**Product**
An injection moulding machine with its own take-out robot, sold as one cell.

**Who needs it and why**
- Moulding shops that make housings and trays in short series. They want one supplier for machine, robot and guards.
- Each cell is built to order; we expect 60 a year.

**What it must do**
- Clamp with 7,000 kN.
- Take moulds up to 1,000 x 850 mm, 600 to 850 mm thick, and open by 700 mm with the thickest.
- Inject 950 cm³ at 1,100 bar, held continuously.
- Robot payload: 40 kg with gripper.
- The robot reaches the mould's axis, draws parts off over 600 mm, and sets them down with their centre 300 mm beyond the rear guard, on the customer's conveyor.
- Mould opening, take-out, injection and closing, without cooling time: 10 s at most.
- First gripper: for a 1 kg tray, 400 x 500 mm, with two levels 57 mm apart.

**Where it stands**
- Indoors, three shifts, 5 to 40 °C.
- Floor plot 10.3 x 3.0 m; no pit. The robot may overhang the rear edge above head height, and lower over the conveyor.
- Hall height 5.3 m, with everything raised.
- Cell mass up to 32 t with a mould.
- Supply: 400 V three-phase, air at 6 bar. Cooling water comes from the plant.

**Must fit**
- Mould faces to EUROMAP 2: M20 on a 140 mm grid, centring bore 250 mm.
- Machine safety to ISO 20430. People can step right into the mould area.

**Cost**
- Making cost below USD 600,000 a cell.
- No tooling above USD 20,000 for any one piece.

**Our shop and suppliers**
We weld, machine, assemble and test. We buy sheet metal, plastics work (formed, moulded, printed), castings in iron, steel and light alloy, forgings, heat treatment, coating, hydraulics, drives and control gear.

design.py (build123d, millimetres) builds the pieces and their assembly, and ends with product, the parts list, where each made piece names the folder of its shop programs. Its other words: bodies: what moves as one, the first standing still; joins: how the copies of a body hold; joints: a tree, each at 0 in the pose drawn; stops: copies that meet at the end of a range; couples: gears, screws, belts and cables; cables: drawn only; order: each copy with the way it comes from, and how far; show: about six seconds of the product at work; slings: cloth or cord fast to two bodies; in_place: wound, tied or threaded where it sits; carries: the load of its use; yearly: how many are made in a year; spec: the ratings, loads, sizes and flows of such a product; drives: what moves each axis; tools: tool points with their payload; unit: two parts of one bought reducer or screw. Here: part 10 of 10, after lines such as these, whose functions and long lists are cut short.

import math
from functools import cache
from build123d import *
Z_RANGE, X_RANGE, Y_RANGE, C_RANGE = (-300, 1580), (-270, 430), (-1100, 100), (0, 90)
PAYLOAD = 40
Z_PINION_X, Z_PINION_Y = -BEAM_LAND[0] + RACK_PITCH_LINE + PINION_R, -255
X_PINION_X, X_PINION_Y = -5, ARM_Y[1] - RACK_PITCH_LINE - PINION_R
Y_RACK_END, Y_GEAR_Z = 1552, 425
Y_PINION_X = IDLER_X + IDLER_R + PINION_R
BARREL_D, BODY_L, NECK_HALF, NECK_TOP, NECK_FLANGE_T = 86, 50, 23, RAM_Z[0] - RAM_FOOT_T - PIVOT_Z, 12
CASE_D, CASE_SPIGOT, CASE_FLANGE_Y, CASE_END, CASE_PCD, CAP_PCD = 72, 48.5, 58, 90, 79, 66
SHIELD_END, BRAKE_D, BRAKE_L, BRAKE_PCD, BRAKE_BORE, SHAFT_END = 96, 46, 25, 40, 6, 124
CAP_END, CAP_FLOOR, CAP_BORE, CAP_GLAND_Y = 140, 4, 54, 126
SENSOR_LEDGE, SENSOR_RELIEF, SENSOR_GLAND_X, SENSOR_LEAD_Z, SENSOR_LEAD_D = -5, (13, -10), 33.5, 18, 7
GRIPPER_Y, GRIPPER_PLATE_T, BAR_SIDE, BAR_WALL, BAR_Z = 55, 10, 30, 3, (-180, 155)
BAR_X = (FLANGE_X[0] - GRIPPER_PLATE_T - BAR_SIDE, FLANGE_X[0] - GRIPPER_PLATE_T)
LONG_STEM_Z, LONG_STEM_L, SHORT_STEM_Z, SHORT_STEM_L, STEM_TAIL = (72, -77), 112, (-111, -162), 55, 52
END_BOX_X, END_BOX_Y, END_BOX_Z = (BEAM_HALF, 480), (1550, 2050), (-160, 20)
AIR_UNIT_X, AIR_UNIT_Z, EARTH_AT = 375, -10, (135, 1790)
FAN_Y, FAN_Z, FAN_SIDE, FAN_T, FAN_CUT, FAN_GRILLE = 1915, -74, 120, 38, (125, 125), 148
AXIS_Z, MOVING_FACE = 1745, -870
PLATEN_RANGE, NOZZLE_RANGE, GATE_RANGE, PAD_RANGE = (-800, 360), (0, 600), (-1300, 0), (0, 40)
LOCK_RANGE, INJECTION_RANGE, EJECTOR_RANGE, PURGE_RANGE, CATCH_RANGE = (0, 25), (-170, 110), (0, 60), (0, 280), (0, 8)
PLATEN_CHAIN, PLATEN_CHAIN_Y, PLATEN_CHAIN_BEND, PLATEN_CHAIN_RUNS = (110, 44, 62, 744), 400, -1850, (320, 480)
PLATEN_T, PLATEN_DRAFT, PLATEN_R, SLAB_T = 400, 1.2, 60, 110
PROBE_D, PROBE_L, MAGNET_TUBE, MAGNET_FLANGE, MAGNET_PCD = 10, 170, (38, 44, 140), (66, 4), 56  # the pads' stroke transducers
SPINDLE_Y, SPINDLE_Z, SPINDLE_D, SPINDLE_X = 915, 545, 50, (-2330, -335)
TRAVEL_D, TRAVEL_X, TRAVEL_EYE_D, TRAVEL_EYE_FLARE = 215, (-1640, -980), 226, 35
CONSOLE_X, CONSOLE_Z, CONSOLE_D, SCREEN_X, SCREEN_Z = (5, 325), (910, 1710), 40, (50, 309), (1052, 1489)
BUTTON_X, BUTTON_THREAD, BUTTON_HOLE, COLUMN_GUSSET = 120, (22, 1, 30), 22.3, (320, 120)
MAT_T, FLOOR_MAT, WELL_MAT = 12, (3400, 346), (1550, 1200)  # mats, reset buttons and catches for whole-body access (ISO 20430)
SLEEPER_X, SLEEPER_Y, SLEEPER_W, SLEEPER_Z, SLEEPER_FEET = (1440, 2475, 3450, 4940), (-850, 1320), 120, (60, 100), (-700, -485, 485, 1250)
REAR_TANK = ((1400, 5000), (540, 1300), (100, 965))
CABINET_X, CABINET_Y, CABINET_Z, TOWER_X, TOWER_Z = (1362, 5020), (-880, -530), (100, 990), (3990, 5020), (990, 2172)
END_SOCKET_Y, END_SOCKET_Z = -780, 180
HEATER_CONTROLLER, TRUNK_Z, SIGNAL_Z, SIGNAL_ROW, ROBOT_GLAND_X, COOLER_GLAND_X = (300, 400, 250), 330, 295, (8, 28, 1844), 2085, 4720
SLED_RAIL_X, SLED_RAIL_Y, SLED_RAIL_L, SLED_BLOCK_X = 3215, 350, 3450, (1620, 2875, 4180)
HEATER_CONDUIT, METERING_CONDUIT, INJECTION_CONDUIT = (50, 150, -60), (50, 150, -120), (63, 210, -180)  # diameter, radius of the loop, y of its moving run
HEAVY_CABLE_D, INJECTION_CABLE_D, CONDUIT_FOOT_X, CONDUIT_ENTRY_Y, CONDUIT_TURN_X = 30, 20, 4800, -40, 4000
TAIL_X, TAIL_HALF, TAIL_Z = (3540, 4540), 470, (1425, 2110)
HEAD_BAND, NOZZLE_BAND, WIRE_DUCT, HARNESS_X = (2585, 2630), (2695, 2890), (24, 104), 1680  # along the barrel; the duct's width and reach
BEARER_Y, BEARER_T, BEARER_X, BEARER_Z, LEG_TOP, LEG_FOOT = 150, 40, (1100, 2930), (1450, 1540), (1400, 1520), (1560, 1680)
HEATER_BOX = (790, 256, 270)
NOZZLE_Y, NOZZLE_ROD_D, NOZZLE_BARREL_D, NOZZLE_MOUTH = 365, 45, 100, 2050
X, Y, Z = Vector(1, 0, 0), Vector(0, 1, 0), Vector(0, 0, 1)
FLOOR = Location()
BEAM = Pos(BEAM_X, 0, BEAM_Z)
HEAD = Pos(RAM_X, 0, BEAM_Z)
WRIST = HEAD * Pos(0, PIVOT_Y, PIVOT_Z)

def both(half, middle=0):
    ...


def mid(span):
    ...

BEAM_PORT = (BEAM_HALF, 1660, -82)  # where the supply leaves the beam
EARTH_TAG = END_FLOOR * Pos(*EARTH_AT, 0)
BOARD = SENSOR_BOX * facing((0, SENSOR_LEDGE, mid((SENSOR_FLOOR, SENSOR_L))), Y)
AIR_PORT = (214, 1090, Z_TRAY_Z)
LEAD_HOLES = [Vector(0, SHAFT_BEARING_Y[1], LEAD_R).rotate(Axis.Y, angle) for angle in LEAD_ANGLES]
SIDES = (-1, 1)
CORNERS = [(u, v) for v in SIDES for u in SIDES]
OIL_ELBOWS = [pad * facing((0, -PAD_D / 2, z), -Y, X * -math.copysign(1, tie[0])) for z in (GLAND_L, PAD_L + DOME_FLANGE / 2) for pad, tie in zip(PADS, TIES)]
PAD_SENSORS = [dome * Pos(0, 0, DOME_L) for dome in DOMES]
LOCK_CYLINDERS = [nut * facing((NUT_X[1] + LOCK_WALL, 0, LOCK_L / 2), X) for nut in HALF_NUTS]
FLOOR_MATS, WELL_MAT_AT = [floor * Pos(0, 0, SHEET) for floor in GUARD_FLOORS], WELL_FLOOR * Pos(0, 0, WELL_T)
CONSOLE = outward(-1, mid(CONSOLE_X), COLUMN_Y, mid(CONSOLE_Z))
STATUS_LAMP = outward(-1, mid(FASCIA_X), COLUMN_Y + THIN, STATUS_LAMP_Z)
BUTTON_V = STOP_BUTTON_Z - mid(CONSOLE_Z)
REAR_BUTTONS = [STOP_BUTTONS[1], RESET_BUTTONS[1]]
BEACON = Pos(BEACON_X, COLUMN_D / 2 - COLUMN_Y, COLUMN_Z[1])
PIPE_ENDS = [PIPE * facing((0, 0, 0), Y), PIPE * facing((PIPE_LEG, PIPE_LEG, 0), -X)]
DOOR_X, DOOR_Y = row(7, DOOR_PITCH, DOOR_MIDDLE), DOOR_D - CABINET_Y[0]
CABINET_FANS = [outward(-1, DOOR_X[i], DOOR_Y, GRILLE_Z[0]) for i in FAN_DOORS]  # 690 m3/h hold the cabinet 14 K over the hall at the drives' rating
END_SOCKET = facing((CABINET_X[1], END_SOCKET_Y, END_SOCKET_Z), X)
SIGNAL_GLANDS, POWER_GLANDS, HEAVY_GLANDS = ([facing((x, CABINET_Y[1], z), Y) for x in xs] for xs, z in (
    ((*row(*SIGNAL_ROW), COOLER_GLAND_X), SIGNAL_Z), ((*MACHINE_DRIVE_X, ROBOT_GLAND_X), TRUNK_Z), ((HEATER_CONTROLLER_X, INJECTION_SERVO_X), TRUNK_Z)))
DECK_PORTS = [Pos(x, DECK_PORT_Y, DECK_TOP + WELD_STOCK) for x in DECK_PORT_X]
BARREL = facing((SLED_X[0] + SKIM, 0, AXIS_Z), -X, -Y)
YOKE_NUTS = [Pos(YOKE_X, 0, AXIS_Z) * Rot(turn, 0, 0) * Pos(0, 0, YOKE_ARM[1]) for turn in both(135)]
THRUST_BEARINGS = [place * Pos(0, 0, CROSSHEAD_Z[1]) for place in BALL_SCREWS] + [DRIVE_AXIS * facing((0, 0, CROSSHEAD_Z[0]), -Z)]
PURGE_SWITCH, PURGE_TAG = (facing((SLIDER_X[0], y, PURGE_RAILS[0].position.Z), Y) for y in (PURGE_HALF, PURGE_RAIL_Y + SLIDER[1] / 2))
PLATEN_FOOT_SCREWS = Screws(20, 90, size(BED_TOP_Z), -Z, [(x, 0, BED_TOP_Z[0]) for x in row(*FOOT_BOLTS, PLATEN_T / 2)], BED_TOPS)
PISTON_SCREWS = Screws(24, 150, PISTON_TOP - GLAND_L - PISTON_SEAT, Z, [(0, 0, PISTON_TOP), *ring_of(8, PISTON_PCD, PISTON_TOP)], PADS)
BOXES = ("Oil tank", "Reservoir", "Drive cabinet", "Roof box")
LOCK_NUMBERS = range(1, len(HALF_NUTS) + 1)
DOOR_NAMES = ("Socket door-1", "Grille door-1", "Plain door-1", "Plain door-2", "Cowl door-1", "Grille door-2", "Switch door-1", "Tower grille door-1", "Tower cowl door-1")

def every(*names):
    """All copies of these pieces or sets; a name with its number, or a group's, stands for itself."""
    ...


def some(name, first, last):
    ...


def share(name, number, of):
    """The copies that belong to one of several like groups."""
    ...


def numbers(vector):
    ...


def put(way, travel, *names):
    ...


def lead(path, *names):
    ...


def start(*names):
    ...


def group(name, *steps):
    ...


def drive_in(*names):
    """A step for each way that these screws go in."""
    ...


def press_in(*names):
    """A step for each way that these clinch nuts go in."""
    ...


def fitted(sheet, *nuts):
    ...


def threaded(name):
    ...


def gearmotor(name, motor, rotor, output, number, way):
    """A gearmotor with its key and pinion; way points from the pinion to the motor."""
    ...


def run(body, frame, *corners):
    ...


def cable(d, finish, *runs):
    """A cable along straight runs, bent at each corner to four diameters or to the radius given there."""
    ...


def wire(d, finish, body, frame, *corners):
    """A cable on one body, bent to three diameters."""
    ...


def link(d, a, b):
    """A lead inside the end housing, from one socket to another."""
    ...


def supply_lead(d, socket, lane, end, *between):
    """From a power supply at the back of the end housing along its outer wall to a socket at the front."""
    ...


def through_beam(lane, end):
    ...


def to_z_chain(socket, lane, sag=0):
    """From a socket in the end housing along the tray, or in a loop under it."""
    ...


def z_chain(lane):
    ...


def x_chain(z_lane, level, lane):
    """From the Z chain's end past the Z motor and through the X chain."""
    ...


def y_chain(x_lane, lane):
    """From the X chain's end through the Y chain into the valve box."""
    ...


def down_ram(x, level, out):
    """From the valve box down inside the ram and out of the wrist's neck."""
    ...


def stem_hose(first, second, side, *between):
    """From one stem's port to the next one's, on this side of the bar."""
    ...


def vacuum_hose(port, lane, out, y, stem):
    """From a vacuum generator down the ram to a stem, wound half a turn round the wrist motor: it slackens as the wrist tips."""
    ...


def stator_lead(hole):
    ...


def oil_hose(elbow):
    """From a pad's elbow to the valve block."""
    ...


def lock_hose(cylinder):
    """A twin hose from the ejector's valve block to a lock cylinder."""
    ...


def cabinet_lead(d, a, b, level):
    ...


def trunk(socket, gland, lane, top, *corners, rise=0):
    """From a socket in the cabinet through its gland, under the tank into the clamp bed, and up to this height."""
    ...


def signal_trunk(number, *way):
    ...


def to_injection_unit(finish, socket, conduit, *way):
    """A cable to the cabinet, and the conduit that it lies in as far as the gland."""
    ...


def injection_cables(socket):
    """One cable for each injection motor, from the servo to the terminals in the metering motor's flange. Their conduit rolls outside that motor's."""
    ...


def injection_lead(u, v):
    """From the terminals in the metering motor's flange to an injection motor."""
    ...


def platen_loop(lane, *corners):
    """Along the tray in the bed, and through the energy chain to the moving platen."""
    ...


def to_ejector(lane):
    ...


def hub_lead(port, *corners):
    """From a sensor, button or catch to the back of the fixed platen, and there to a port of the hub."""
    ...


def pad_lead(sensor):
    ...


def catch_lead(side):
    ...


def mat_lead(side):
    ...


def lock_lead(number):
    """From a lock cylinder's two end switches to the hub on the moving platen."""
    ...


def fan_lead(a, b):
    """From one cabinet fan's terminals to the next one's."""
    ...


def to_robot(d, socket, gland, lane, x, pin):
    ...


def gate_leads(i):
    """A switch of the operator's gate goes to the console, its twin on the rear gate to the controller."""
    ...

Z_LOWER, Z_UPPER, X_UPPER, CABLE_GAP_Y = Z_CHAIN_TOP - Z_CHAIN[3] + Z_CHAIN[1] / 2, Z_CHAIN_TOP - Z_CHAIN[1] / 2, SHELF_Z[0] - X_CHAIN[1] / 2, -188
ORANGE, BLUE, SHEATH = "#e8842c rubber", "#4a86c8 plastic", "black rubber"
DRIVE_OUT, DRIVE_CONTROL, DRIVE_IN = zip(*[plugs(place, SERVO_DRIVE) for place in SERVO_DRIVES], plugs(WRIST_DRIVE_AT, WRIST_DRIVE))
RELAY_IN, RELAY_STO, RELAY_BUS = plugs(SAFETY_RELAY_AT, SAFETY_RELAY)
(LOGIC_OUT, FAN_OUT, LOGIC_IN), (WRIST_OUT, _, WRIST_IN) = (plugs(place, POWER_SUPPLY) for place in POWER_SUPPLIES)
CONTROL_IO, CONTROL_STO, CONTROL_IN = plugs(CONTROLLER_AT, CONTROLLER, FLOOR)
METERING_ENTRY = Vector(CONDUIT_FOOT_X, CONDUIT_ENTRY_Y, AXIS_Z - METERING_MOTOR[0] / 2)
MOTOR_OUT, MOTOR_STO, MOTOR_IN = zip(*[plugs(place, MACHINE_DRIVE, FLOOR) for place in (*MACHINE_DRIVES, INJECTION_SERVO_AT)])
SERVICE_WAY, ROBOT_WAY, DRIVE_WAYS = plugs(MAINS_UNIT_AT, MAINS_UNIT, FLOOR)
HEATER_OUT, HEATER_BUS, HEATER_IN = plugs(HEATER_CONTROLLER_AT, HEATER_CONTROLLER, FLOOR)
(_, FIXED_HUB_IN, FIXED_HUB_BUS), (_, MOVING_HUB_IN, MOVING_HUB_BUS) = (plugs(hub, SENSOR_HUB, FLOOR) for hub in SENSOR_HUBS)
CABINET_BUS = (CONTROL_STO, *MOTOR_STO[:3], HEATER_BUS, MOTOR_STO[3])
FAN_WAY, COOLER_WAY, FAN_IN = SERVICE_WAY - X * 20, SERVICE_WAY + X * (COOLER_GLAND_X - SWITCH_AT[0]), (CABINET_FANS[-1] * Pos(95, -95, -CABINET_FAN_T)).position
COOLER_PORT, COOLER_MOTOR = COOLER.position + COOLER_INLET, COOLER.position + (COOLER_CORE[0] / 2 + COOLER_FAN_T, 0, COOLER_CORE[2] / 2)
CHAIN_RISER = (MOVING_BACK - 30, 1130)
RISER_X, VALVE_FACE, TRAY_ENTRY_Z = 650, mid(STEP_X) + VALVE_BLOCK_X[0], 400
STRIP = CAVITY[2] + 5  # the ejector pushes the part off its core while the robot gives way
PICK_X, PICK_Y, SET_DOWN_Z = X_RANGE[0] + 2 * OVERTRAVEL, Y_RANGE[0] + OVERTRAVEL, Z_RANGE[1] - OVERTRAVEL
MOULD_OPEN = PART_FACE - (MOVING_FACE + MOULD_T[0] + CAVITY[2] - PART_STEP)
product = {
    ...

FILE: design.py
    # the energy chains roll at their fixed radius
    "slings": [["Z chain-1", "frame", "Z carriage"], ["X chain-1", "Z carriage", "X carriage"], ["Y chain-1", "X carriage", "ram"], ["Platen chain-1", "frame", "moving platen"]],
    # Each cable holds all the cores of its unit. The earth core ends on its own screw in the end housing, and goes on to every motor.
    # 400 V three-phase, fused at 16 A in the machine's cabinet, from the base connector: the three servo drives (8 A, 24 A peak each) and both
    # power supplies, looped from one to the next by 8 mm cables of 4 x 1.5 mm2.
    # 48 V 10 A from the wrist supply: the wrist drive (6 A, 18 A peak from its capacitors).
    # 24 V 10 A from the logic supply: fan, safety relay, and from there drive logic, the four brakes (by their drives), bus module, valves, sensor board.
    # Z, X and Y motor, with encoder and brake: servo drives 1, 2 and 3, each by one orange hybrid cable of 11 mm.
    # Wrist stator, Hall sensors, brake and encoder: wrist drive, by the orange hybrid cable of 8 mm and its leads under the end cap.
    # Valves, vacuum switches and sensor board: bus module, fed by the 6 mm bus cable. Air at 6 bar: service unit, blue hose, valve terminal.
    # Vacuum: one generator and hose for the long pair of cups, the other for the short pair.
    # Stop circuit: two channels come from the machine's controller by the control cable to the safety relay. A 7 mm cable with 24 V, bus, stop
    # signal and both STO channels goes on to the wrist drive and servo drives 3, 2 and 1. On a stop the drives brake at peak force; 0.5 s later
    # the relay opens STO and the brakes close. Without power the brakes alone give Z and X 1,400 N, more than any programmed ramp takes, so the
    # axes halt short of their targets. The buffers are for set-up speed, 250 mm/s.
    # The machine: 400 V from the mains unit (400 A) by ten fused ways, 369 A in all: its controller (6 A), three machine drives (32 A: both travel drives
    # and the pump), the injection servo (160 A), the heater controller (63 A), the robot (16 A), the service socket (16 A), and at 230 V the three cabinet
    # fans and the cooler's fan (6 A each way). The controller's 24 V feeds console, lamp, beacon, switches, valves and both hubs.
    # The injection servo runs the four injection motors in step, or the metering motor while they only hold the back pressure. Each injection motor
    # (40 A, 62 A peak) has its own orange cable of 20 mm with 4 x 10 mm2 and its encoder's pair; the metering motor (125 A) has one of 30 mm with 4 x 35 mm2.
    # Heat, 36 kW or 52 A: the heater controller switches ten zones (eight on the barrel, head, nozzle) and reads their thermocouples by one 30 mm cable
    # to the heater box, and from there by the harness and the duct under the barrel.
    # Hub on the fixed platen: four pad transducers, three mats, both gate catches, the purge door's switch, the far stop and reset buttons. Hub on the moving
    # platen: the end switches of the eight locks. The pads get pressure only with all nuts shut, and the platen moves only with all of them open.
    # Both stop buttons, the mats and two coded switches on each gate stop the cell. The controller brakes the platen (0.12 s, so the shut gates need no lock),
    # opens STO on all four drives by the 7 mm cable, drops the power unit's shut-off and stops the robot. An opened gate stays caught until the mats are free
    # and the reset button beside it is pressed; a second press, with the gate shut, frees the cycle. The open purge door bars nozzle, injection and worm.
    # The mould closes only on the robot's "mould area free".
    # Oil from the power unit: two hoses to each pad, whose valve its transducer steers, and at 160 bar two to each nozzle cylinder and two to the ejector's block, which feeds the locks. It
    # returns by the 30 mm hose and the cooler to the reservoir's far end, and by the balance pipe to the pump's tank: 3 kW of loss warm it by under 15 K.
    "cables": [
        cable(14, SHEATH, through_beam(12, [(DRIVE_IN[0].X, BEAM_PORT[1], BEAM_PORT[2] - 12), (DRIVE_IN[0].X, BEAM_PORT[1], DRIVE_IN[0].Z, 42), (*DRIVE_IN[0],)])),
        cable(8, SHEATH, through_beam(0, [(RELAY_IN.X + 3, BEAM_PORT[1], BEAM_PORT[2]), (*RELAY_IN + X * 3,)])),
        cable(10, BLUE, through_beam(-12, [(AIR_UNIT_X, BEAM_PORT[1], BEAM_PORT[2] + 12), (AIR_UNIT_X, 1620, AIR_UNIT_Z - 5), (AIR_UNIT_X, END_BOX_Y[0], AIR_UNIT_Z - 5)])),
        *[link(8, a + X * 8, b - X * 8) for a, b in zip(DRIVE_IN, DRIVE_IN[1:3])],
        supply_lead(8, WRIST_IN - Y * 6, 466, DRIVE_IN[2] + X * 8),
        wire(8, SHEATH, "frame", BEAM, LOGIC_IN, LOGIC_IN + X * 33, LOGIC_IN + (33, 0, 55), WRIST_IN + (33, 6, 55), WRIST_IN + (33, 6, 0), WRIST_IN + Y * 6),
        supply_lead(6, WRIST_OUT, 458, DRIVE_IN[3]),
        supply_lead(6, LOGIC_OUT, 469, RELAY_IN - X * 4, (290, LOGIC_OUT.Y, LOGIC_OUT.Z), (290, 1940, LOGIC_OUT.Z)),
        wire(3, SHEATH, "frame", BEAM, FAN_OUT, FAN_OUT + X * 20, FAN_OUT + (20, -40, 0), (END_BOX_X[0] + FAN_T, FAN_Y + 35, FAN_Z - 52)),
        cable(3.5, "#b5c832 plastic", run("frame", EARTH_TAG, (0, -20, 3), (0, -45, 3)),
              run("frame", BEAM, (EARTH_AT[0], 1712, DRIVE_IN[0].Z), (DRIVE_IN[0].X - 14, 1712, DRIVE_IN[0].Z), (*DRIVE_IN[0] - X * 14,))),
        link(7, RELAY_STO, DRIVE_CONTROL[3] + X * 6), *[link(7, a + X * 6, b - X * 6) for a, b in zip(DRIVE_CONTROL, DRIVE_CONTROL[1:])],
        cable(11, ORANGE, to_z_chain(DRIVE_OUT[0], 135), z_chain(135),
              run("Z carriage", BEAM, (135, -240, Z_UPPER), (95, -190, Z_UPPER), (95, -190, 290), (100, Z_PINION_Y, 341, 33), (Z_PINION_X + 50, Z_PINION_Y, 341))),
        cable(11, ORANGE, to_z_chain(DRIVE_OUT[1], 150), z_chain(150), x_chain(150, 185, -228),
              run("X carriage", HEAD, (84, -228, X_UPPER), (84, -228, 400), (53, -205, 490), (53, -160, 560, 33), (115, X_PINION_Y, 575, 33), (115, X_PINION_Y, 646, 33), (X_PINION_X + 50, X_PINION_Y, 646))),
        cable(11, ORANGE, to_z_chain(DRIVE_OUT[2], 165), z_chain(165), x_chain(165, 172, -216),
              run("X carriage", HEAD, (70, -216, X_UPPER), (125, -130, 370, 33), (Y_PINION_X - 62, -150, Y_GEAR_Z, 33), (Y_PINION_X - 62, -265, Y_GEAR_Z))),
        cable(8, ORANGE, to_z_chain(DRIVE_OUT[3], 180, 95), z_chain(180), x_chain(180, 160, -205.5), y_chain(-205.5, 128), run("ram", HEAD, (60, 135, 800)), down_ram(-4, 4, 100),
              run("ram", WRIST, (0, CAP_GLAND_Y, 100, 25), (0, CAP_GLAND_Y, CASE_D / 2))),
        cable(6, ORANGE, to_z_chain(RELAY_BUS, 195, 115), z_chain(195), x_chain(195, 151, -197.5), y_chain(-197.5, 108),
              run("ram", HEAD, (80, 131, 1010), (36, 115, 1010), (36, 115, 950))),
        cable(8, BLUE, run("frame", BEAM, (AIR_UNIT_X - 91, 1520, AIR_UNIT_Z - 3), (250, 1520, AIR_UNIT_Z - 3), (255, 1380, -250, 150), (AIR_PORT[0], 1150, -250, 100), (AIR_PORT[0], 1040, Z_LOWER)),
              z_chain(AIR_PORT[0]), x_chain(AIR_PORT[0], 142, -189.5), y_chain(-189.5, 90), run("ram", HEAD, (110, 131, 830), (110, 131, 760))),
        cable(5, SHEATH, run("ram", HEAD, (24, 115, 950), (24, 115, 990), (-20, 115, 990), (-20, 122, 760)), down_ram(5, 3, 108),
              run("ram", WRIST, (5, 70, 108, 14), (SENSOR_GLAND_X, 70, 108, 14), (SENSOR_GLAND_X, BODY_L / 2, 108), (SENSOR_GLAND_X, BODY_L / 2, SENSOR_LEAD_Z, 3)),
              run("ram", BOARD, (0, 15.5, SENSOR_LEAD_Z - SENSOR_LEDGE, 6), (0, 15.5, 5.5))),
        *[stator_lead(hole) for hole in LEAD_HOLES],
        wire(2, SHEATH, "ram", WRIST, (1.2, CAP_GLAND_Y + 3, CASE_D / 2), (1.2, CAP_GLAND_Y + 3, 16), (1.2, SHIELD_END + BRAKE_L, 16)),
        wire(2, SHEATH, "ram", WRIST, (-1.2, CAP_GLAND_Y + 3, CASE_D / 2), (-1.2, CAP_GLAND_Y + 3, 24), (-1.2, CAP_GLAND_Y + 6, 8)),
        vacuum_hose(140, 3.3, 90, 72, LONG_STEM_Z[1]), vacuum_hose(130, -3.3, 80, 80, SHORT_STEM_Z[0]),
        stem_hose(*LONG_STEM_Z, -1, *[(BAR_X[0] + 10, GRIPPER_Y - 25, z) for z in (50, -50)]), stem_hose(*SHORT_STEM_Z, -1),
        *[oil_hose(elbow) for elbow in OIL_ELBOWS],
        *[wire(10, SHEATH, "frame", FLOOR, (412, y, AXIS_Z - 70), (412, y, 1125), (VALVE_FACE, y, 1125)) for rod in both(NOZZLE_Y) for y in both(15, rod)],
        *[cable(16, SHEATH, run("frame", FLOOR, (VALVE_FACE, y, 1040), (570, y, 1040), (570, y, TRAY_ENTRY_Z)), to_ejector(lane)) for y, lane in ((50, -42), (80, -22))],
        wire(30, SHEATH, "frame", FLOOR, (VALVE_FACE, 300, 1040), (870, 300, 1040), (870, 600, 1040), (1450, 600, 1040), (1700, 600, REAR_TANK[2][1] + 15),
             (4200, 600, REAR_TANK[2][1] + 15), COOLER_PORT - X * 100, COOLER_PORT),
        *[lock_hose(cylinder) for cylinder in LOCK_CYLINDERS], *[lock_lead(i - 1) for i in LOCK_NUMBERS],
        *[cabinet_lead(d, DRIVE_WAYS + X * (60 - 30 * i), socket, 200 + 30 * i) for i, (d, socket) in enumerate(zip((8, 16, 16, 16, 30), (CONTROL_IN, *MOTOR_IN)))],
        *[cabinet_lead(7, a + X * 20, b - X * 20, 380) for a, b in zip(CABINET_BUS, CABINET_BUS[1:])],
        cabinet_lead(22, DRIVE_WAYS + X * 76, HEATER_IN, 160),
        wire(7, SHEATH, "frame", FLOOR, FAN_WAY, (FAN_WAY.X, FAN_WAY.Y, FAN_IN.Z + 7), (FAN_IN.X, FAN_WAY.Y, FAN_IN.Z + 7), FAN_IN),
        *[fan_lead(a, b) for a, b in zip(CABINET_FANS, CABINET_FANS[1:])],
        wire(7, SHEATH, "frame", FLOOR, COOLER_WAY, (COOLER_GLAND_X, COOLER_WAY.Y, SIGNAL_Z), (COOLER_GLAND_X, 520, SIGNAL_Z), (COOLER_GLAND_X, 520, 1000),
             (COOLER_MOTOR.X + 30, 640, 1000), COOLER_MOTOR + X * 30, COOLER_MOTOR),
        cable(16, ORANGE, trunk(MOTOR_OUT[0], POWER_GLANDS[0], 245, TRAY_ENTRY_Z),
              platen_loop(22, (-1290, PLATEN_CHAIN_Y + 22, 2000), (-1290, -780, 2000), (-1600, -780, 2000), (-1600, -780, 2440), (-1600, -850, 2440))),
        cable(16, ORANGE, trunk(MOTOR_OUT[1], POWER_GLANDS[1], 275, TRAY_ENTRY_Z),
              platen_loop(42, (-1760, PLATEN_CHAIN_Y + 42, CHAIN_RISER[1]), (-1760, SPINDLE_Y, 1050), (TRAVEL_X[0] - 35, SPINDLE_Y, 1050))),
        cable(16, ORANGE, trunk(MOTOR_OUT[2], POWER_GLANDS[2], -20, 1125, (VALVE_FACE, -20, 1125))),
        *to_injection_unit(ORANGE, MOTOR_OUT[3], METERING_CONDUIT, DECK_PORTS[1], "crosshead", METERING_ENTRY, CONDUIT_FOOT_X, CONDUIT_TURN_X),
        *injection_cables(MOTOR_OUT[3]),
        *[injection_lead(u, v) for u, v in CORNERS],
        *to_injection_unit(SHEATH, HEATER_OUT, HEATER_CONDUIT, DECK_PORTS[0], "injection unit", (1720, HEATER_CONDUIT[2], BEARER_Z[1] - HEATER_BOX[2]), 1790, 2700),
        wire(20, SHEATH, "injection unit", FLOOR, (HARNESS_X, 0, BEARER_Z[1]), (HARNESS_X, 0, AXIS_Z - WIRE_DUCT[1])),
        wire(6, SHEATH, "injection unit", BARREL, (0, 6 - WIRE_DUCT[1], HEAD_BAND[1]), (0, 6 - WIRE_DUCT[1], NOZZLE_BAND[0] + 20), (0, -43, NOZZLE_BAND[0] + 20)),
        cable(8, SHEATH, signal_trunk(3, 10, 1125, (VALVE_FACE, 10, 1125))),
        cable(8, SHEATH, signal_trunk(4, 195, TRAY_ENTRY_Z), to_ejector(-6)),
        cable(8, SHEATH, signal_trunk(5, 215, TRAY_ENTRY_Z), platen_loop(6, (-1410, PLATEN_CHAIN_Y + 6, 2030), (-1410, 0, 2030), (MOVING_HUB_BUS.X, 0, 2030), MOVING_HUB_BUS)),
        cable(8, SHEATH, signal_trunk(6, -60, 1420, (RISER_X - 100, 0, 1420), (FIXED_HUB_BUS.X, 0, 1420), (*FIXED_HUB_BUS,))),
        *[pad_lead(sensor) for sensor in PAD_SENSORS], *[make(side) for make in (catch_lead, mat_lead) for side in SIDES],
        hub_lead(-5, WELL_MAT_AT.position + (WELL_MAT[0] / 2, -240, MAT_T / 2)),
        hub_lead(2, PURGE_SWITCH.position + Y * 30, PURGE_SWITCH.position + Y * 104),
        *[hub_lead(4 + i, button.position - Y * BUTTON_THREAD[2], button.position - Y * (170 + 20 * i)) for i, button in enumerate(REAR_BUTTONS)],
        cable(10, SHEATH, signal_trunk(7, -200, 930, (RISER_X, -1000, 930), (mid(CONSOLE_X), -1000, 930), (mid(CONSOLE_X), -1000, mid(CONSOLE_Z)), (*CONSOLE.position,))),
        *gate_leads(0), *gate_leads(1),
        *[wire(5, SHEATH, "frame", CONSOLE, (u, BUTTON_V, CONSOLE_D - BUTTON_THREAD[2]), (u, BUTTON_V, -70), (u / 20, 9, -70), (u / 20, 9, 0)) for u in (0, -BUTTON_X)],
        wire(5, SHEATH, "frame", FLOOR, BEACON.position - Z * 10, BEACON.position - Z * 400, CONSOLE.position + (9, 50, 100), CONSOLE.position + (9, 50, 0), CONSOLE.position + X * 9),
        wire(5, SHEATH, "frame", FLOOR, STATUS_LAMP.position + Y * 25, STATUS_LAMP.position + Y * 95, CONSOLE.position + (9, 93, -9), CONSOLE.position + (9, 0, -9)),
        to_robot(14, ROBOT_WAY, POWER_GLANDS[3], 120, 370, 12), to_robot(8, CONTROL_STO - X * 19, SIGNAL_GLANDS[0], 140, 345, -8),
        wire(10, SHEATH, "frame", FLOOR, SERVICE_WAY, (SERVICE_WAY.X, SERVICE_WAY.Y, END_SOCKET_Z), (CABINET_X[1] - 100, END_SOCKET_Y, END_SOCKET_Z), END_SOCKET.position),
        cable(20, ORANGE, run("injection unit", FLOOR, (3560, -250, TAIL_Z[1] + 6), (3700, -250, 2165, 240), (3840, -250, TAIL_Z[1] + 6))),
        cable(36, SHEATH, run("injection unit", FLOOR, (3545, -200, TAIL_Z[1] + 10), (3700, -200, 2190, 260), (3860, -200, TAIL_Z[1] + 10))),
    ],
    "order": group("cell",
        group("clamp bed", start("Bed cross plate", "Bed end"), put(-Y, 30, "Bed side-1"), put(Y, 30, "Bed side-2"), put(-Z, 30, "Bed flange"), put(Z, 30, "Well floor"), put(Z, 30, "Bed top"),
              fitted("Platen tray", "Platen tray nut"), lead([Z * 10, X * -3050], "@Platen tray"),
              put(-Y, 100, *some("Bed rib", 1, 4), *some("Guard outrigger", 1, 4), *some("Short outrigger", 1, 3)),
              put(Y, 100, *some("Bed rib", 5, 8), *some("Guard outrigger", 5, 8), *some("Short outrigger", 4, 6)),
              put(-Z, 30, "Column gusset"), put(Z, 30, "Gate track"), put(Z, 40, "Guard floor"), put(-X, 500, "Tail floor"), drive_in("Guard sheet screw"),
              put(-Z, 130, "Bed foot"), put(Z, 100, "Foot nut"),
              put(-Y, 15, *some("Outrigger plug", 1, 4), *some("Outrigger plug", 9, 11)), put(Y, 15, *some("Outrigger plug", 5, 8), *some("Outrigger plug", 12, 14))),
        start("@clamp bed"), put(Z, 40, "Floor mat"), put(Z, 60, "Well mat"),
        put(Z, 60, "Platen rail", "Gate rail"), drive_in("Platen rail screw", "Gate rail screw"),
        put(-X, 1950, "Heavy block-2", "Heavy block-4"), put(-X, 1050, "Heavy block-1", "Heavy block-3"), put(Z, 150, "Platen stop"), drive_in("Platen stop screw"),
        put(X, 1350, "Gate block-1", "Gate block-3"), put(X, 100, "Gate block-2", "Gate block-4"),
        put(Z, 50, "Gate stop"), drive_in("Gate stop screw"),
        put(Z, 200, "Fixed platen"),
        *[lead([Z * -100, Y * -place.position.Y / 2, X * (PLATEN_T + 100 - place.position.X), Z * 2000], copy) for copy, place in zip(every("Platen foot screw"), PLATEN_FOOT_SCREWS.places)],
        put(-X, 110, "Tie bar bush"), put(-X, 30, "Spindle anchor"),
        lead([X * -75, Y * -100], *share("Anchor screw", 1, 2)), lead([X * -75, Y * 100], *share("Anchor screw", 2, 2)),
        put(-Y, 30, "Column stay-1"), put(Y, 30, "Column stay-2"), drive_in("Stay foot screw"),
        group("near shoe", start("Platen shoe-1"), put(X + Z, 30, "Shoe gusset-1")), group("far shoe", start("Platen shoe-2"), put(X + Z, 30, "Shoe gusset-2"), put(-Y, 30, "Chain arm")),
        group("moving platen", start("Moving platen"), put(-Z, 80, "@near shoe"), put(-Z, 80, "@far shoe"), drive_in("Arch screw")),
        put(Z, 200, "@moving platen"), drive_in("Shoe screw"), threaded("Platen chain"), drive_in("Platen chain screw", "Chain arm screw"),
        put(X, 30, "Sensor hub-1"), put(-X, 30, "Sensor hub-2"), drive_in("Fixed hub screw", "Moving hub screw"),
        *[step for i in range(1, 5) for step in (
            group(f"lock {i}", start(f"Tie bar lock-{i}"), put(Z, 45, f"Lock cylinder-{2 * i - 1}", f"Lock rod-{2 * i - 1}"),
                  put(-Z, 45, f"Lock cylinder-{2 * i}", f"Lock rod-{2 * i}"), put(X, 160, *share("Half nut", i, 4))),
            lead([Z * 15, X * -200], f"@lock {i}"), put(-X, 50, f"Lock cover-{i}"))],
        put(-X, 420, "Ejector", "Ejector rod"), drive_in("Lock screw", "Ejector screw"),
        *[step for i in range(1, 5) for step in (  # no O-ring passes a port or the bar's grooves
            group(f"pad {i}", start(f"Pad cylinder-{i}"),
                  group(f"gland {i}", start(f"Pad gland-{i}"), put(X, 40, f"Outer seal-{i}", f"Rod seal-{i}", f"Pad pin-{i}")), put(-X, 60, f"@gland {i}"), put(-X, 100, f"Tie bar-{i}"),
                  group(f"piston {i}", start(f"Piston-{i}"), {"put": [f"Guide strip-{i}"], "in_place": "wound"}, put(X, 40, f"Piston seal-{i}"), put(-X, 20, f"Inner seal-{i}")),
                  put(X, 150, f"@piston {i}"), put(X, PISTON_SCREWS.length + 2, *share("Piston screw", i, 4)), put(X, 50, f"Pad magnet-{i}"), put(X, 180, *share("Magnet screw", i, 4)),
                  put(-Z, 25, f"Oil elbow-{i}")),
            put(X, 1950, f"@pad {i}"),
            group(f"pad cover {i}", start(f"Pad cover-{i}"), put(-X, 10, f"Cover seal-{i}"), put(-Z, 25, f"Oil elbow-{i + 4}")), put(X, 150, f"@pad cover {i}"))],
        drive_in("Pad screw"), put(X, PROBE_L + 10, "Pad sensor"),
        *[step for i, side in enumerate(SIDES, 1) for step in (
            group(f"travel {i}", start(f"Travel spindle-{i}", f"Travel drive-{i}"), put(Y * -side, 10, f"Spindle key-{i}")),
            put(-X, 750, f"@travel {i}"), lead([X * 40, Y * 100 * side], f"Spindle nut-{i}"))],

        *[lead([X * 290, Z * way * 60, Y * side * 600], *[f"Travel screw-{i}" for i in pair]) for pair, way, side in (((1, 3), -1, -1), ((2, 4), 1, -1), ((5, 7), 1, 1), ((6, 8), -1, 1))],
        group("purge guard", start("Purge plate"), put(X, 30, "Purge guard half"), put(X, 30, "Purge guard rail"),
              group("slider", start("Door slider-1"), put(Y, 10, "Purge tag")), put(X, 650, "@slider"), put(X, 650, "Door slider-2"), put(X, 330, "Purge end plate"),
              put(X, 330, "Door slider-3", "Door slider-4"), lead([X * -60, Z * 100], "Purge switch nut"), put(Y, 30, "Purge switch")),
        put(X, 50, "@purge guard"), lead([X * 40, Y * -700], "Purge screw"), put(Z - Y, 30, "Purge door"), drive_in("Slider screw"), put(-Y, 15, "Star knob"),
        group("injection bed", start("Frame cross plate"), put(-Y, 30, "Frame side-1"), put(Y, 30, "Frame side-2"), put(Z, 30, "Frame deck"), put(-Z, 30, "Sleeper"), put(-X, 30, "Bed link"),
              put(-Z, 50, "Sleeper foot"), put(X, 30, "End panel"), drive_in("End panel screw"),
              *[step for box, way in zip(BOXES, (X, -Y, -Y, Z)) for step in (group(box, start(f"{box} inner shell"), put(way, 800, f"{box} outer shell")), put(Z, 900, f"@{box}"))],
              put(Z, 30, "Step lug", "Reservoir lid"), put(Y - X, 30, "Balance pipe"), put(Z, 760, "Power unit", "Oil cooler"), put(-Z, 15, "Drain plug"),
              drive_in("Power unit screw", "Reservoir screw", "Cooler screw"), put(Z, 200, "Step box"), put(Z, 50, "Deck liner"),
              put(-Y, 30, *some("Service cover", 1, 2)), put(Y, 30, *some("Service cover", 3, 4), "Rear grille-2"), put(-X, 30, "Rear grille-1"), drive_in("Step screw", "Service screw"),
              put(Z, 60, "Sled rail"), drive_in("Sled rail screw"),
              *[put(X, SLED_RAIL_X + SLED_RAIL_L / 2 + 120 - x, *some("Heavy block", 5 + 2 * i, 6 + 2 * i)) for i, x in enumerate(SLED_BLOCK_X)]),
        put(X, 300, "@injection bed"), drive_in("Link screw"),
        group("injection unit", start("Sled"), put(Z, 30, "Front upright"), put(-X, 30, "Sled beam"), put(-Y, 60, "Sled cheek-1"), put(Y, 60, "Sled cheek-2"),
              put(Z, 160, "Middle upright", "Rear upright"), put(-Y, 30, "Cheek ledge-1"), put(Y, 30, "Cheek ledge-2"), put(-X, 30, "Barrel bearer"), put(-Z, 30, "Sled foot"),
              put(-X, 30, "Tube collar"), put(Z, 30, "Shroud tray"), put(Z, 30, "Barrel yoke", "Harness liner", "Shroud saddle", "Eye bolt"), put(-Y, 30, "Hanger"), put(X, 40, "Guide bush"),
              group("crosshead", start("Crosshead"), *[put(Plane(place).z_dir, 100, f"Thrust bearing outer-{i}", f"Thrust bearing inner-{i}") for i, place in enumerate(THRUST_BEARINGS, 1)],
                    drive_in("Thrust screw")),
              put(Z, 750, "@crosshead"), put(X, 1300, "Guide bar"), put(-X, 470, "Injection ram"),
              *[put(-X, 640, f"Injection spindle-{i}", f"Ball nut-{i}") for i in range(1, 5)], put(-X, 300, "Ball nut screw"),
              put(X, 120, *some("Thrust nut", 1, 4)), lead([X * 80, Z * 500], "Thrust nut-5"),
              *[put(X, 1130, f"Injection motor-{i}", f"Injection motor output-{i}") for i in range(1, 5)], drive_in("Injection motor screw"),
              put(X, 1200, "Metering shaft"), put(X, 100, "Metering motor", "Metering rotor"), drive_in("Injection screw"),
              put(-X, 850, "Heater box"), drive_in("Heater box screw", "Leg screw"), put(-X, 100, "Barrel", "Plasticising worm"),
              lead([X * -600, Y * -400], *some("Barrel screw", 1, 6)), lead([X * -600, Y * 400], *some("Barrel screw", 7, 12)), put(Z, 40, "Feed throat"), put(Z, 300, "Throat screw"),
              group("nose shroud", start("Shroud front"), put(-X, 30, "Nose shroud")), put(-X, 1100, "@nose shroud"), drive_in("Shroud front screw"),
              *[put(Plane(place).z_dir, travel, f"{name}-{i}") for name, travel in (("Yoke nut", 20), ("Yoke screw", 70)) for i, place in enumerate(YOKE_NUTS, 1)],
              put(-Y, 50, "Barrel shroud-1"), put(Y, 50, "Barrel shroud-2"), drive_in("Shroud screw"), lead([Z * 120, X * -280, Z * 300], "Shroud lid"), drive_in("Shroud lid screw"),
              *[step for i in range(1, 5) for step in (group(f"tube {i}", start(f"Spindle tube-{i}"), put(-X, 30, f"Tube cap-{i}")), put(-X, 460, f"@tube {i}"))],
              drive_in("Tube screw"), put(Z, 15, *some("Lubricator", 1, 2)), put(Y, 15, *some("Lubricator", 3, 4))),
        lead([Z * 3, X * 1100, Z * 1200], "@injection unit"), put(Z, 1500, *share("Sled screw", 1, 2)), lead([Z * 60, X * 1100], *share("Sled screw", 2, 2)),
        drive_in("Sled beam screw"),
        lead([X * -20, Z * 1100], "Fixed mould half"), lead([X * 50, Z * 1100], "Moving mould half", "Ejector plate"), drive_in("Mould screw"),
        put(-Y, 600, "Nozzle rod-1", "Nozzle cylinder-1"), lead([Y * 200, X * 650, Z * 1000], "Nozzle rod-2", "Nozzle cylinder-2"), lead([X * 750, Y * -250], *some("Rod screw", 1, 2)), lead([X * 750, Y * 200, Z * 900], *some("Rod screw", 3, 4)),
        lead([X * -55, Y * -250], *some("Cylinder screw", 1, 2)), lead([X * -55, Y * 200, Z * 900], *some("Cylinder screw", 3, 4)),
        put(-Y, 130, "Injection cover-1"), put(Y, 130, "Injection cover-2"), put(-Y, 130, "Tail cover-1"), put(Y, 130, "Tail cover-2"), drive_in("Cover screw", "Tail screw"),
        put(-Y, 20, "Sight pane-1"), put(Y, 20, "Sight pane-2"),
        group("cabinet", start("Cabinet back"), put(X, 30, "Cabinet back end"), press_in("Tread nut", "Module nut"), put(-Y, 360, "Machine controller", "Machine drive", "Injection servo", "Heater controller", "Mains unit"),
              put(Y, 15, "Signal gland", "Power gland", "Heavy gland", "Conduit gland"),
              drive_in("Module screw"), group("cabinet front", start("Cabinet front"), put(Y, 5, *some("Door nut", 1, 14))), put(-Y, 360, "@cabinet front"),
              put(Z, 30, "Tower back"), group("tower front", start("Tower front"), put(Y, 5, *some("Door nut", 15, 18))), put(-Y, 360, "@tower front"),
              put(Z, 30, "Roof vent", "Tread plate"), drive_in("Tread screw")),
        put(-Y, 400, "@cabinet"),
        *[lead([Z * 200, X * (min(DOOR_X, key=lambda door: abs(door - x)) - x), Y * -400], copy) for copy, x in zip(every("Cabinet screw"), SLEEPER_X)],
        put(-Y, 30, *DOOR_NAMES), put(-Y, 40, "Door hinge", "Hinge leaf"), put(-Y, 40, "Door lock", "Blank plate", "Small blank plate", "Door cap", "Grille", "Cowl", "Socket"),
        put(-Y, 100, "Cabinet fan"), put(-Y, 30, "Switch plate", "Switch knob"), put(X, 30, "End socket"),
        *[step for i, (gate, way, screws) in enumerate((("Gate", Y, "Handle screw"), ("Rear gate", -Y, "Rear handle screw")), 1) for step in (
            group(gate, start(gate), put(way, 30, *share("Pane stud", i, 2)), put(way, 70, f"Narrow pane-{i}", f"Wide pane-{i}"), put(way, 70, f"Pane frame-{i}"),
                  put(way, 20, *share("Pane nut", i, 2)), put(X, 10, *share("Gate tag", i, 2)),
                  group(f"handle {i}", start(f"Handle plate-{i}"), put(-way, 30, f"Gate handle-{i}")), put(-way, 30, f"@handle {i}"), drive_in(screws)),
            put(-way, 100, f"@{gate}"))],
        lead([Z * 15, Y * 90, Z * 1800], "Gate screw"), lead([Z * 15, Y * -90, Z * 1800], "Rear gate screw"),
        group("column", start("Column"), put(Y, 50, "Return panel"), put(-Y, 30, "Column fascia"), put(-Y, 30, "Status lamp"), put(-Y, 30, "Console", "Screen"), drive_in("Console screw"), put(-Y, 40, "Stop button-1", "Reset button-1"), put(Y, 130, "Column recess"), put(Z, 20, "Beacon base", "Beacon lens"), put(-Z, 12, "Beacon nut"),
              put(X, 40, *share("Gate switch", 1, 2)), put(-X, 20, *share("Gate switch nut", 1, 2))),
        group("rear column", start("Rear column"), put(-Y, 50, "Rear return panel"), put(X, 40, *share("Gate switch", 2, 2)), put(-X, 20, *share("Gate switch nut", 2, 2)),
              put(Y, 40, "Stop button-2", "Reset button-2"), put(-Y, 35, "Button nut")),
        put(-Y, 150, "@column"), put(Y, 150, "@rear column"), drive_in("Column screw", "Return screw"),
        *[step for i in (1, 2) for step in (group(f"guide {i}", start(f"Gate guide-{i}"), put(Z, 20, *some("Guard tie", 2 * i - 1, 2 * i))), put(Z, 400, f"@guide {i}"),
                                            put(Z, 80, f"Gate catch-{i}", f"Catch bolt-{i}"))], drive_in("Stay screw", "Catch screw"),
        *[put(Y * side, 120, panel) for panel, side in zip(every("Guard panel"), (-1, -1, 1, 1))], put(-X, 30, "End guard-1"), put(-X, 50, "End guard-2"),
        drive_in("Guard screw", "Guard tie screw", "Seam screw", "End seam screw"), put(Y, 20, *some("Seam nut", 9, 10)),
        lead([X * 20, Y * 300], *some("Seam nut", 1, 2), *some("Seam nut", 5, 6)), lead([X * 20, Y * -300], *some("Seam nut", 3, 4), *some("Seam nut", 7, 8)),
        group("pedestal", start("Pedestal base"), put(Z, 30, "Pedestal side", "Pedestal port side"), put(-Y, 80, "Pedestal front"), put(Y, 160, "Pedestal rear"),
              put(Z, 30, "Pedestal top"), put(Z, 30, "Beam dowel", "Diamond pin")),
        put(Z, 100, "@pedestal"), drive_in("Pedestal screw"), put(-X, 30, "Base connector"), drive_in("Connector screw"),
        group("beam", start("Beam channel"), put(-Z, 30, "Beam foot"), put(Z, 30, "Beam top"), put(-Y, 30, "Beam end-1"), put(Y, 30, "Beam end-2"),
              put(Z, 30, "Z rail", "Z rack"), drive_in("Z rail screw", "Z rack screw"), put(-Y, 500, "Z block-1", "Z block-3"), put(Y, 1950, "Z block-2", "Z block-4"),
              put(Z, 50, "Stop block-1", "Stop block-2"), drive_in("Z stop screw"), put(Y, 20, "Z buffer-1"), put(-Y, 20, "Z buffer-2")),
        put(Z, 100, "@beam"), drive_in("Beam screw"),
        group("Z carriage", start("Z carriage"), put(-Z, 30, "Stop block-3", "Stop block-4"), drive_in("Z striker screw"), put(Z, 30, "Arm dowel")),
        put(Z, 80, "@Z carriage"), drive_in("Z block screw"),
        gearmotor("Z drive", ("Gearbox-1", "Servo motor-1"), "Servo rotor-1", "Gearbox output-1", 1, Z), put(Z, 80, "@Z drive"), drive_in("Z gearbox screw"),
        group("arm", start("Arm back"), put(Z, 30, "Arm top"), put(-Y, 100, "Arm web"), put(-Z, 30, "Arm foot"), put(Y, 30, "Arm stop"), put(Y, 30, "X rail"), put(Z, 30, "X rack"),
              drive_in("X rail screw", "X rack screw"), put(-X, 620, "Runner block-3", "Runner block-4"), put(-X, 470, "Runner block-1", "Runner block-2"),
              put(-X, 30, "Arm tip"), drive_in("Arm tip screw"), put(X, 15, "Buffer-1"), put(-X, 15, "Buffer-2"), fitted("X tray", "X tray nut"), put(-Y, 30, "@X tray"), drive_in("X tray screw")),
        put(Z, 350, "@arm"), drive_in("Arm screw"),
        group("X carriage", start("X carriage"), put(Y, 30, "Runner block-5", "Runner block-6"), drive_in("Y block screw"),
              put(Y, 30, "Idler axle"), drive_in("Axle screw"),
              gearmotor("Y drive", ("Y gearbox", "Y motor"), "Y rotor", "Y gearbox output", 3, -Y),
              put(-Y, 80, "@Y drive"), drive_in("Y gearbox screw"), fitted("Y bracket", "Y bracket nut"), put(-Y, 30, "@Y bracket"), drive_in("Y bracket screw"),
              put(-Y, 30, "Shelf"), drive_in("Shelf screw")),
        put(Z, 400, "@X carriage"), drive_in("X block screw"),
        gearmotor("X drive", ("Gearbox-2", "Servo motor-2"), "Servo rotor-2", "Gearbox output-2", 2, Z), put(Z, 260, "@X drive"), drive_in("X gearbox screw"),
        group("ram", start("Ram tube"), put(X, 30, "Rack ledge"), put(-Z, 30, "Ram foot"), put(-Y, 30, "Y rail", "Y rack"), drive_in("Y rail screw", "Y rack screw"),
              put(-X, 50, "Ram head", "Ram stop"), drive_in("Ram head screw", "Ram stop screw"), put(-Z, 15, "Buffer-3"), put(Z, 15, "Buffer-4"), put(Z, 90, "Ram cap"), put(Y, 10, "Ram port liner")),
        put(Z, 850, "@ram"),
        put(-X, 60, "Lug"), drive_in("Lug screw"),
        group("idler", start("Idler"), put(-Y, 20, "Idler bearing inner-1", "Idler bearing outer-1"), put(Y, 20, "Idler bearing inner-2", "Idler bearing outer-2")),
        put(Y, 130, "@idler"), put(Y, 100, "Circlip"),
        group("wrist", start("Wrist body"),
              group("output", start("Output hub"), put(-Y, 20, "Roller bearing inner", "Roller bearing outer")),
              put(-Y, 30, "@output"), put(-Y, 20, "Bearing ring"), drive_in("Ring screw"), put(Y, 50, "Flexspline"), drive_in("Cup screw"), put(Y, 30, "Circular spline"), drive_in("Spline screw"),
              group("wrist motor", start("Motor case"), put(Y, 40, "Stator"), put(Y, 50, "Shaft bearing inner-1", "Shaft bearing outer-1"),
                    group("rotor", start("Rotor shaft"), put(Y, 70, "Magnet rotor"), put(Y, 50, "Shaft bearing inner-2", "Shaft bearing outer-2")),
                    put(Y, 70, "@rotor"), put(Z, 40, "Wave key"), put(-Y, 20, "Wave generator"), put(Y, 50, "End shield"), put(Y, 15, "Lead bush"), put(Y, 40, "Brake body", "Brake disc"), drive_in("Brake screw"), put(Y, 10, "Encoder magnet"),
                    group("cap", start("End cap"), put(-Y, 50, "Encoder"), drive_in("Encoder screw"), put(Z, 15, "Motor gland")), put(Y, 40, "@cap"), drive_in("Cap screw")),
              put(Y, 30, "@wrist motor"), drive_in("Case screw"), put(-Y, 20, "Swing"), drive_in("Swing screw"),
              put(-X, 20, "Flange dowel"), put(-X, 20, "Tool flange"), drive_in("Flange screw"), put(-X, 20, "Tool dowel"), put(Z, 20, "Wrist dowel", "Wrist diamond pin"),
              put(X, 20, "Sensor box"), drive_in("Sensor box screw"), lead([Z * 5, X * 60], "Sensor board"), drive_in("Board screw"), put(Z, 15, "Gland"), put(X, 60, "Sensor lid"), drive_in("Lid screw")),
        put(-Z, 50, "@wrist"), drive_in("Wrist screw"),
        group("gripper", start("Gripper plate"), put(-X, 20, "Gripper bar"), drive_in("Bar screw"), put(-X, 60, "Long stem", "Short stem"), put(X, 30, "Stem nut"), put(-X, 10, "Suction cup"),
              put(-Z, 15, "Bar plug-1"), put(Z, 15, "Bar plug-2")),
        put(-X, 60, "@gripper"), drive_in("Tool screw"),
        fitted("Valve base", "Valve base nut"), put(Y, 30, "@Valve base"), drive_in("Valve base screw"), put(Y, 10, "Chain port liner"),
        put(Y, 50, "Valve terminal", "Bus module"), drive_in("Valve screw", "Bus module screw"),
        fitted("Z tray", "Z tray nut"), put(X, 30, "@Z tray"), fitted("Z bracket", "Z bracket nut"), put(X, 30, "@Z bracket"), drive_in("Z tray screw", "Z bracket screw"),
        group("End box", start("End box"), put(Z, 190, "End box post", "End box rib"), press_in("End box nut", "Air unit nut")),
        put(X, 30, "@End box"), drive_in("End box screw"),
        put(X, 15, "Z port liner", "Beam port liner"), put(Y, 10, "End port liner"), put(Z, 20, "Earth tag"), drive_in("Earth screw"),
        put(Z, 200, "Servo drive", "Wrist drive", "Logic supply", "Wrist supply", "Safety relay"), drive_in("Servo drive screw", "Wrist drive screw", "Supply screw", "Relay screw"),
        put(-X, 50, "Filter fan"),
        threaded("Z chain"), drive_in("Z chain screw", "Z chain end screw"), threaded("X chain"), drive_in("X chain screw", "X chain end screw"),
        threaded("Y chain"), drive_in("Y chain screw", "Y chain end screw"),
        group("valve cover", start("Valve cover"), put(Y + Z, 30, "Valve trim")), put(Y, 70, "@valve cover"), drive_in("Valve cover screw"),
        group("Z hood", start("Z hood"), put(Y, 30, "Z hood back"), put(Z - Y, 30, "Z trim")), put(Z, 400, "@Z hood"), drive_in("Z hood screw"),
        group("X hood", start("X hood"), put(-Y, 60, "X trim")), put(-Y, 30, "Hood standoff"), put(-Y, 400, "@X hood"), drive_in("X hood screw", "Apron screw"),
        group("end hood", start("End hood"), put(Z - Y, 30, "End trim")), put(Z, 100, "@end hood"), drive_in("End hood screw"),
        put(-Y, 30, "Air unit", "Air knob"), drive_in("Air unit screw"),
    )["steps"],
    "show": [
        {"move": {"platen": MOULD_OPEN}, "seconds": 0.8},
        {"move": {"Y": PICK_Y}, "seconds": 0.8},
        {"move": {"X": PICK_X}, "seconds": 0.4},
        {"move": {"X": PICK_X + STRIP, "ejector": STRIP}, "seconds": 0.5},
        {"move": {"X": 0}, "seconds": 0.3},
        {"move": {"Y": 0, "ejector": 0}, "seconds": 0.8},
        {"move": {"Z": SET_DOWN_Z, "X": 300, "C": C_RANGE[1], "platen": PLATEN_RANGE[1]}, "seconds": 1.4},
        {"move": {"Y": PICK_Y, **{f"lock {i}": LOCK_RANGE[1] for i in LOCK_NUMBERS}}, "seconds": 0.8},
        {"move": {"Y": 0, "injection": -100}, "seconds": 0.8},
        {"move": {f"lock {i}": 0 for i in LOCK_NUMBERS}, "seconds": 0.3},
        {"move": {"Z": 0, "X": 0, "C": 0, "platen": 0, "injection": 0, "worm": 1440}, "seconds": 1.4},
    ],
    "carries": [{"on": ["Tool flange-1"], "newtons": 10 * PAYLOAD}],
    "spec": {"grams": 29000000,  # the mass is an estimate: robot 520 kg, machine and mould 28.5 t
             "volts": 400, "loads": [{"in": "Pad cylinder-1", "bar": 360}],
             "flows": [{"of": "oil", "bar": 0.1, "in": numbers(PIPE_ENDS[1].position - X * 5), "out": numbers(PIPE_ENDS[0].position + Y * 5), "bore": 50}]},
}
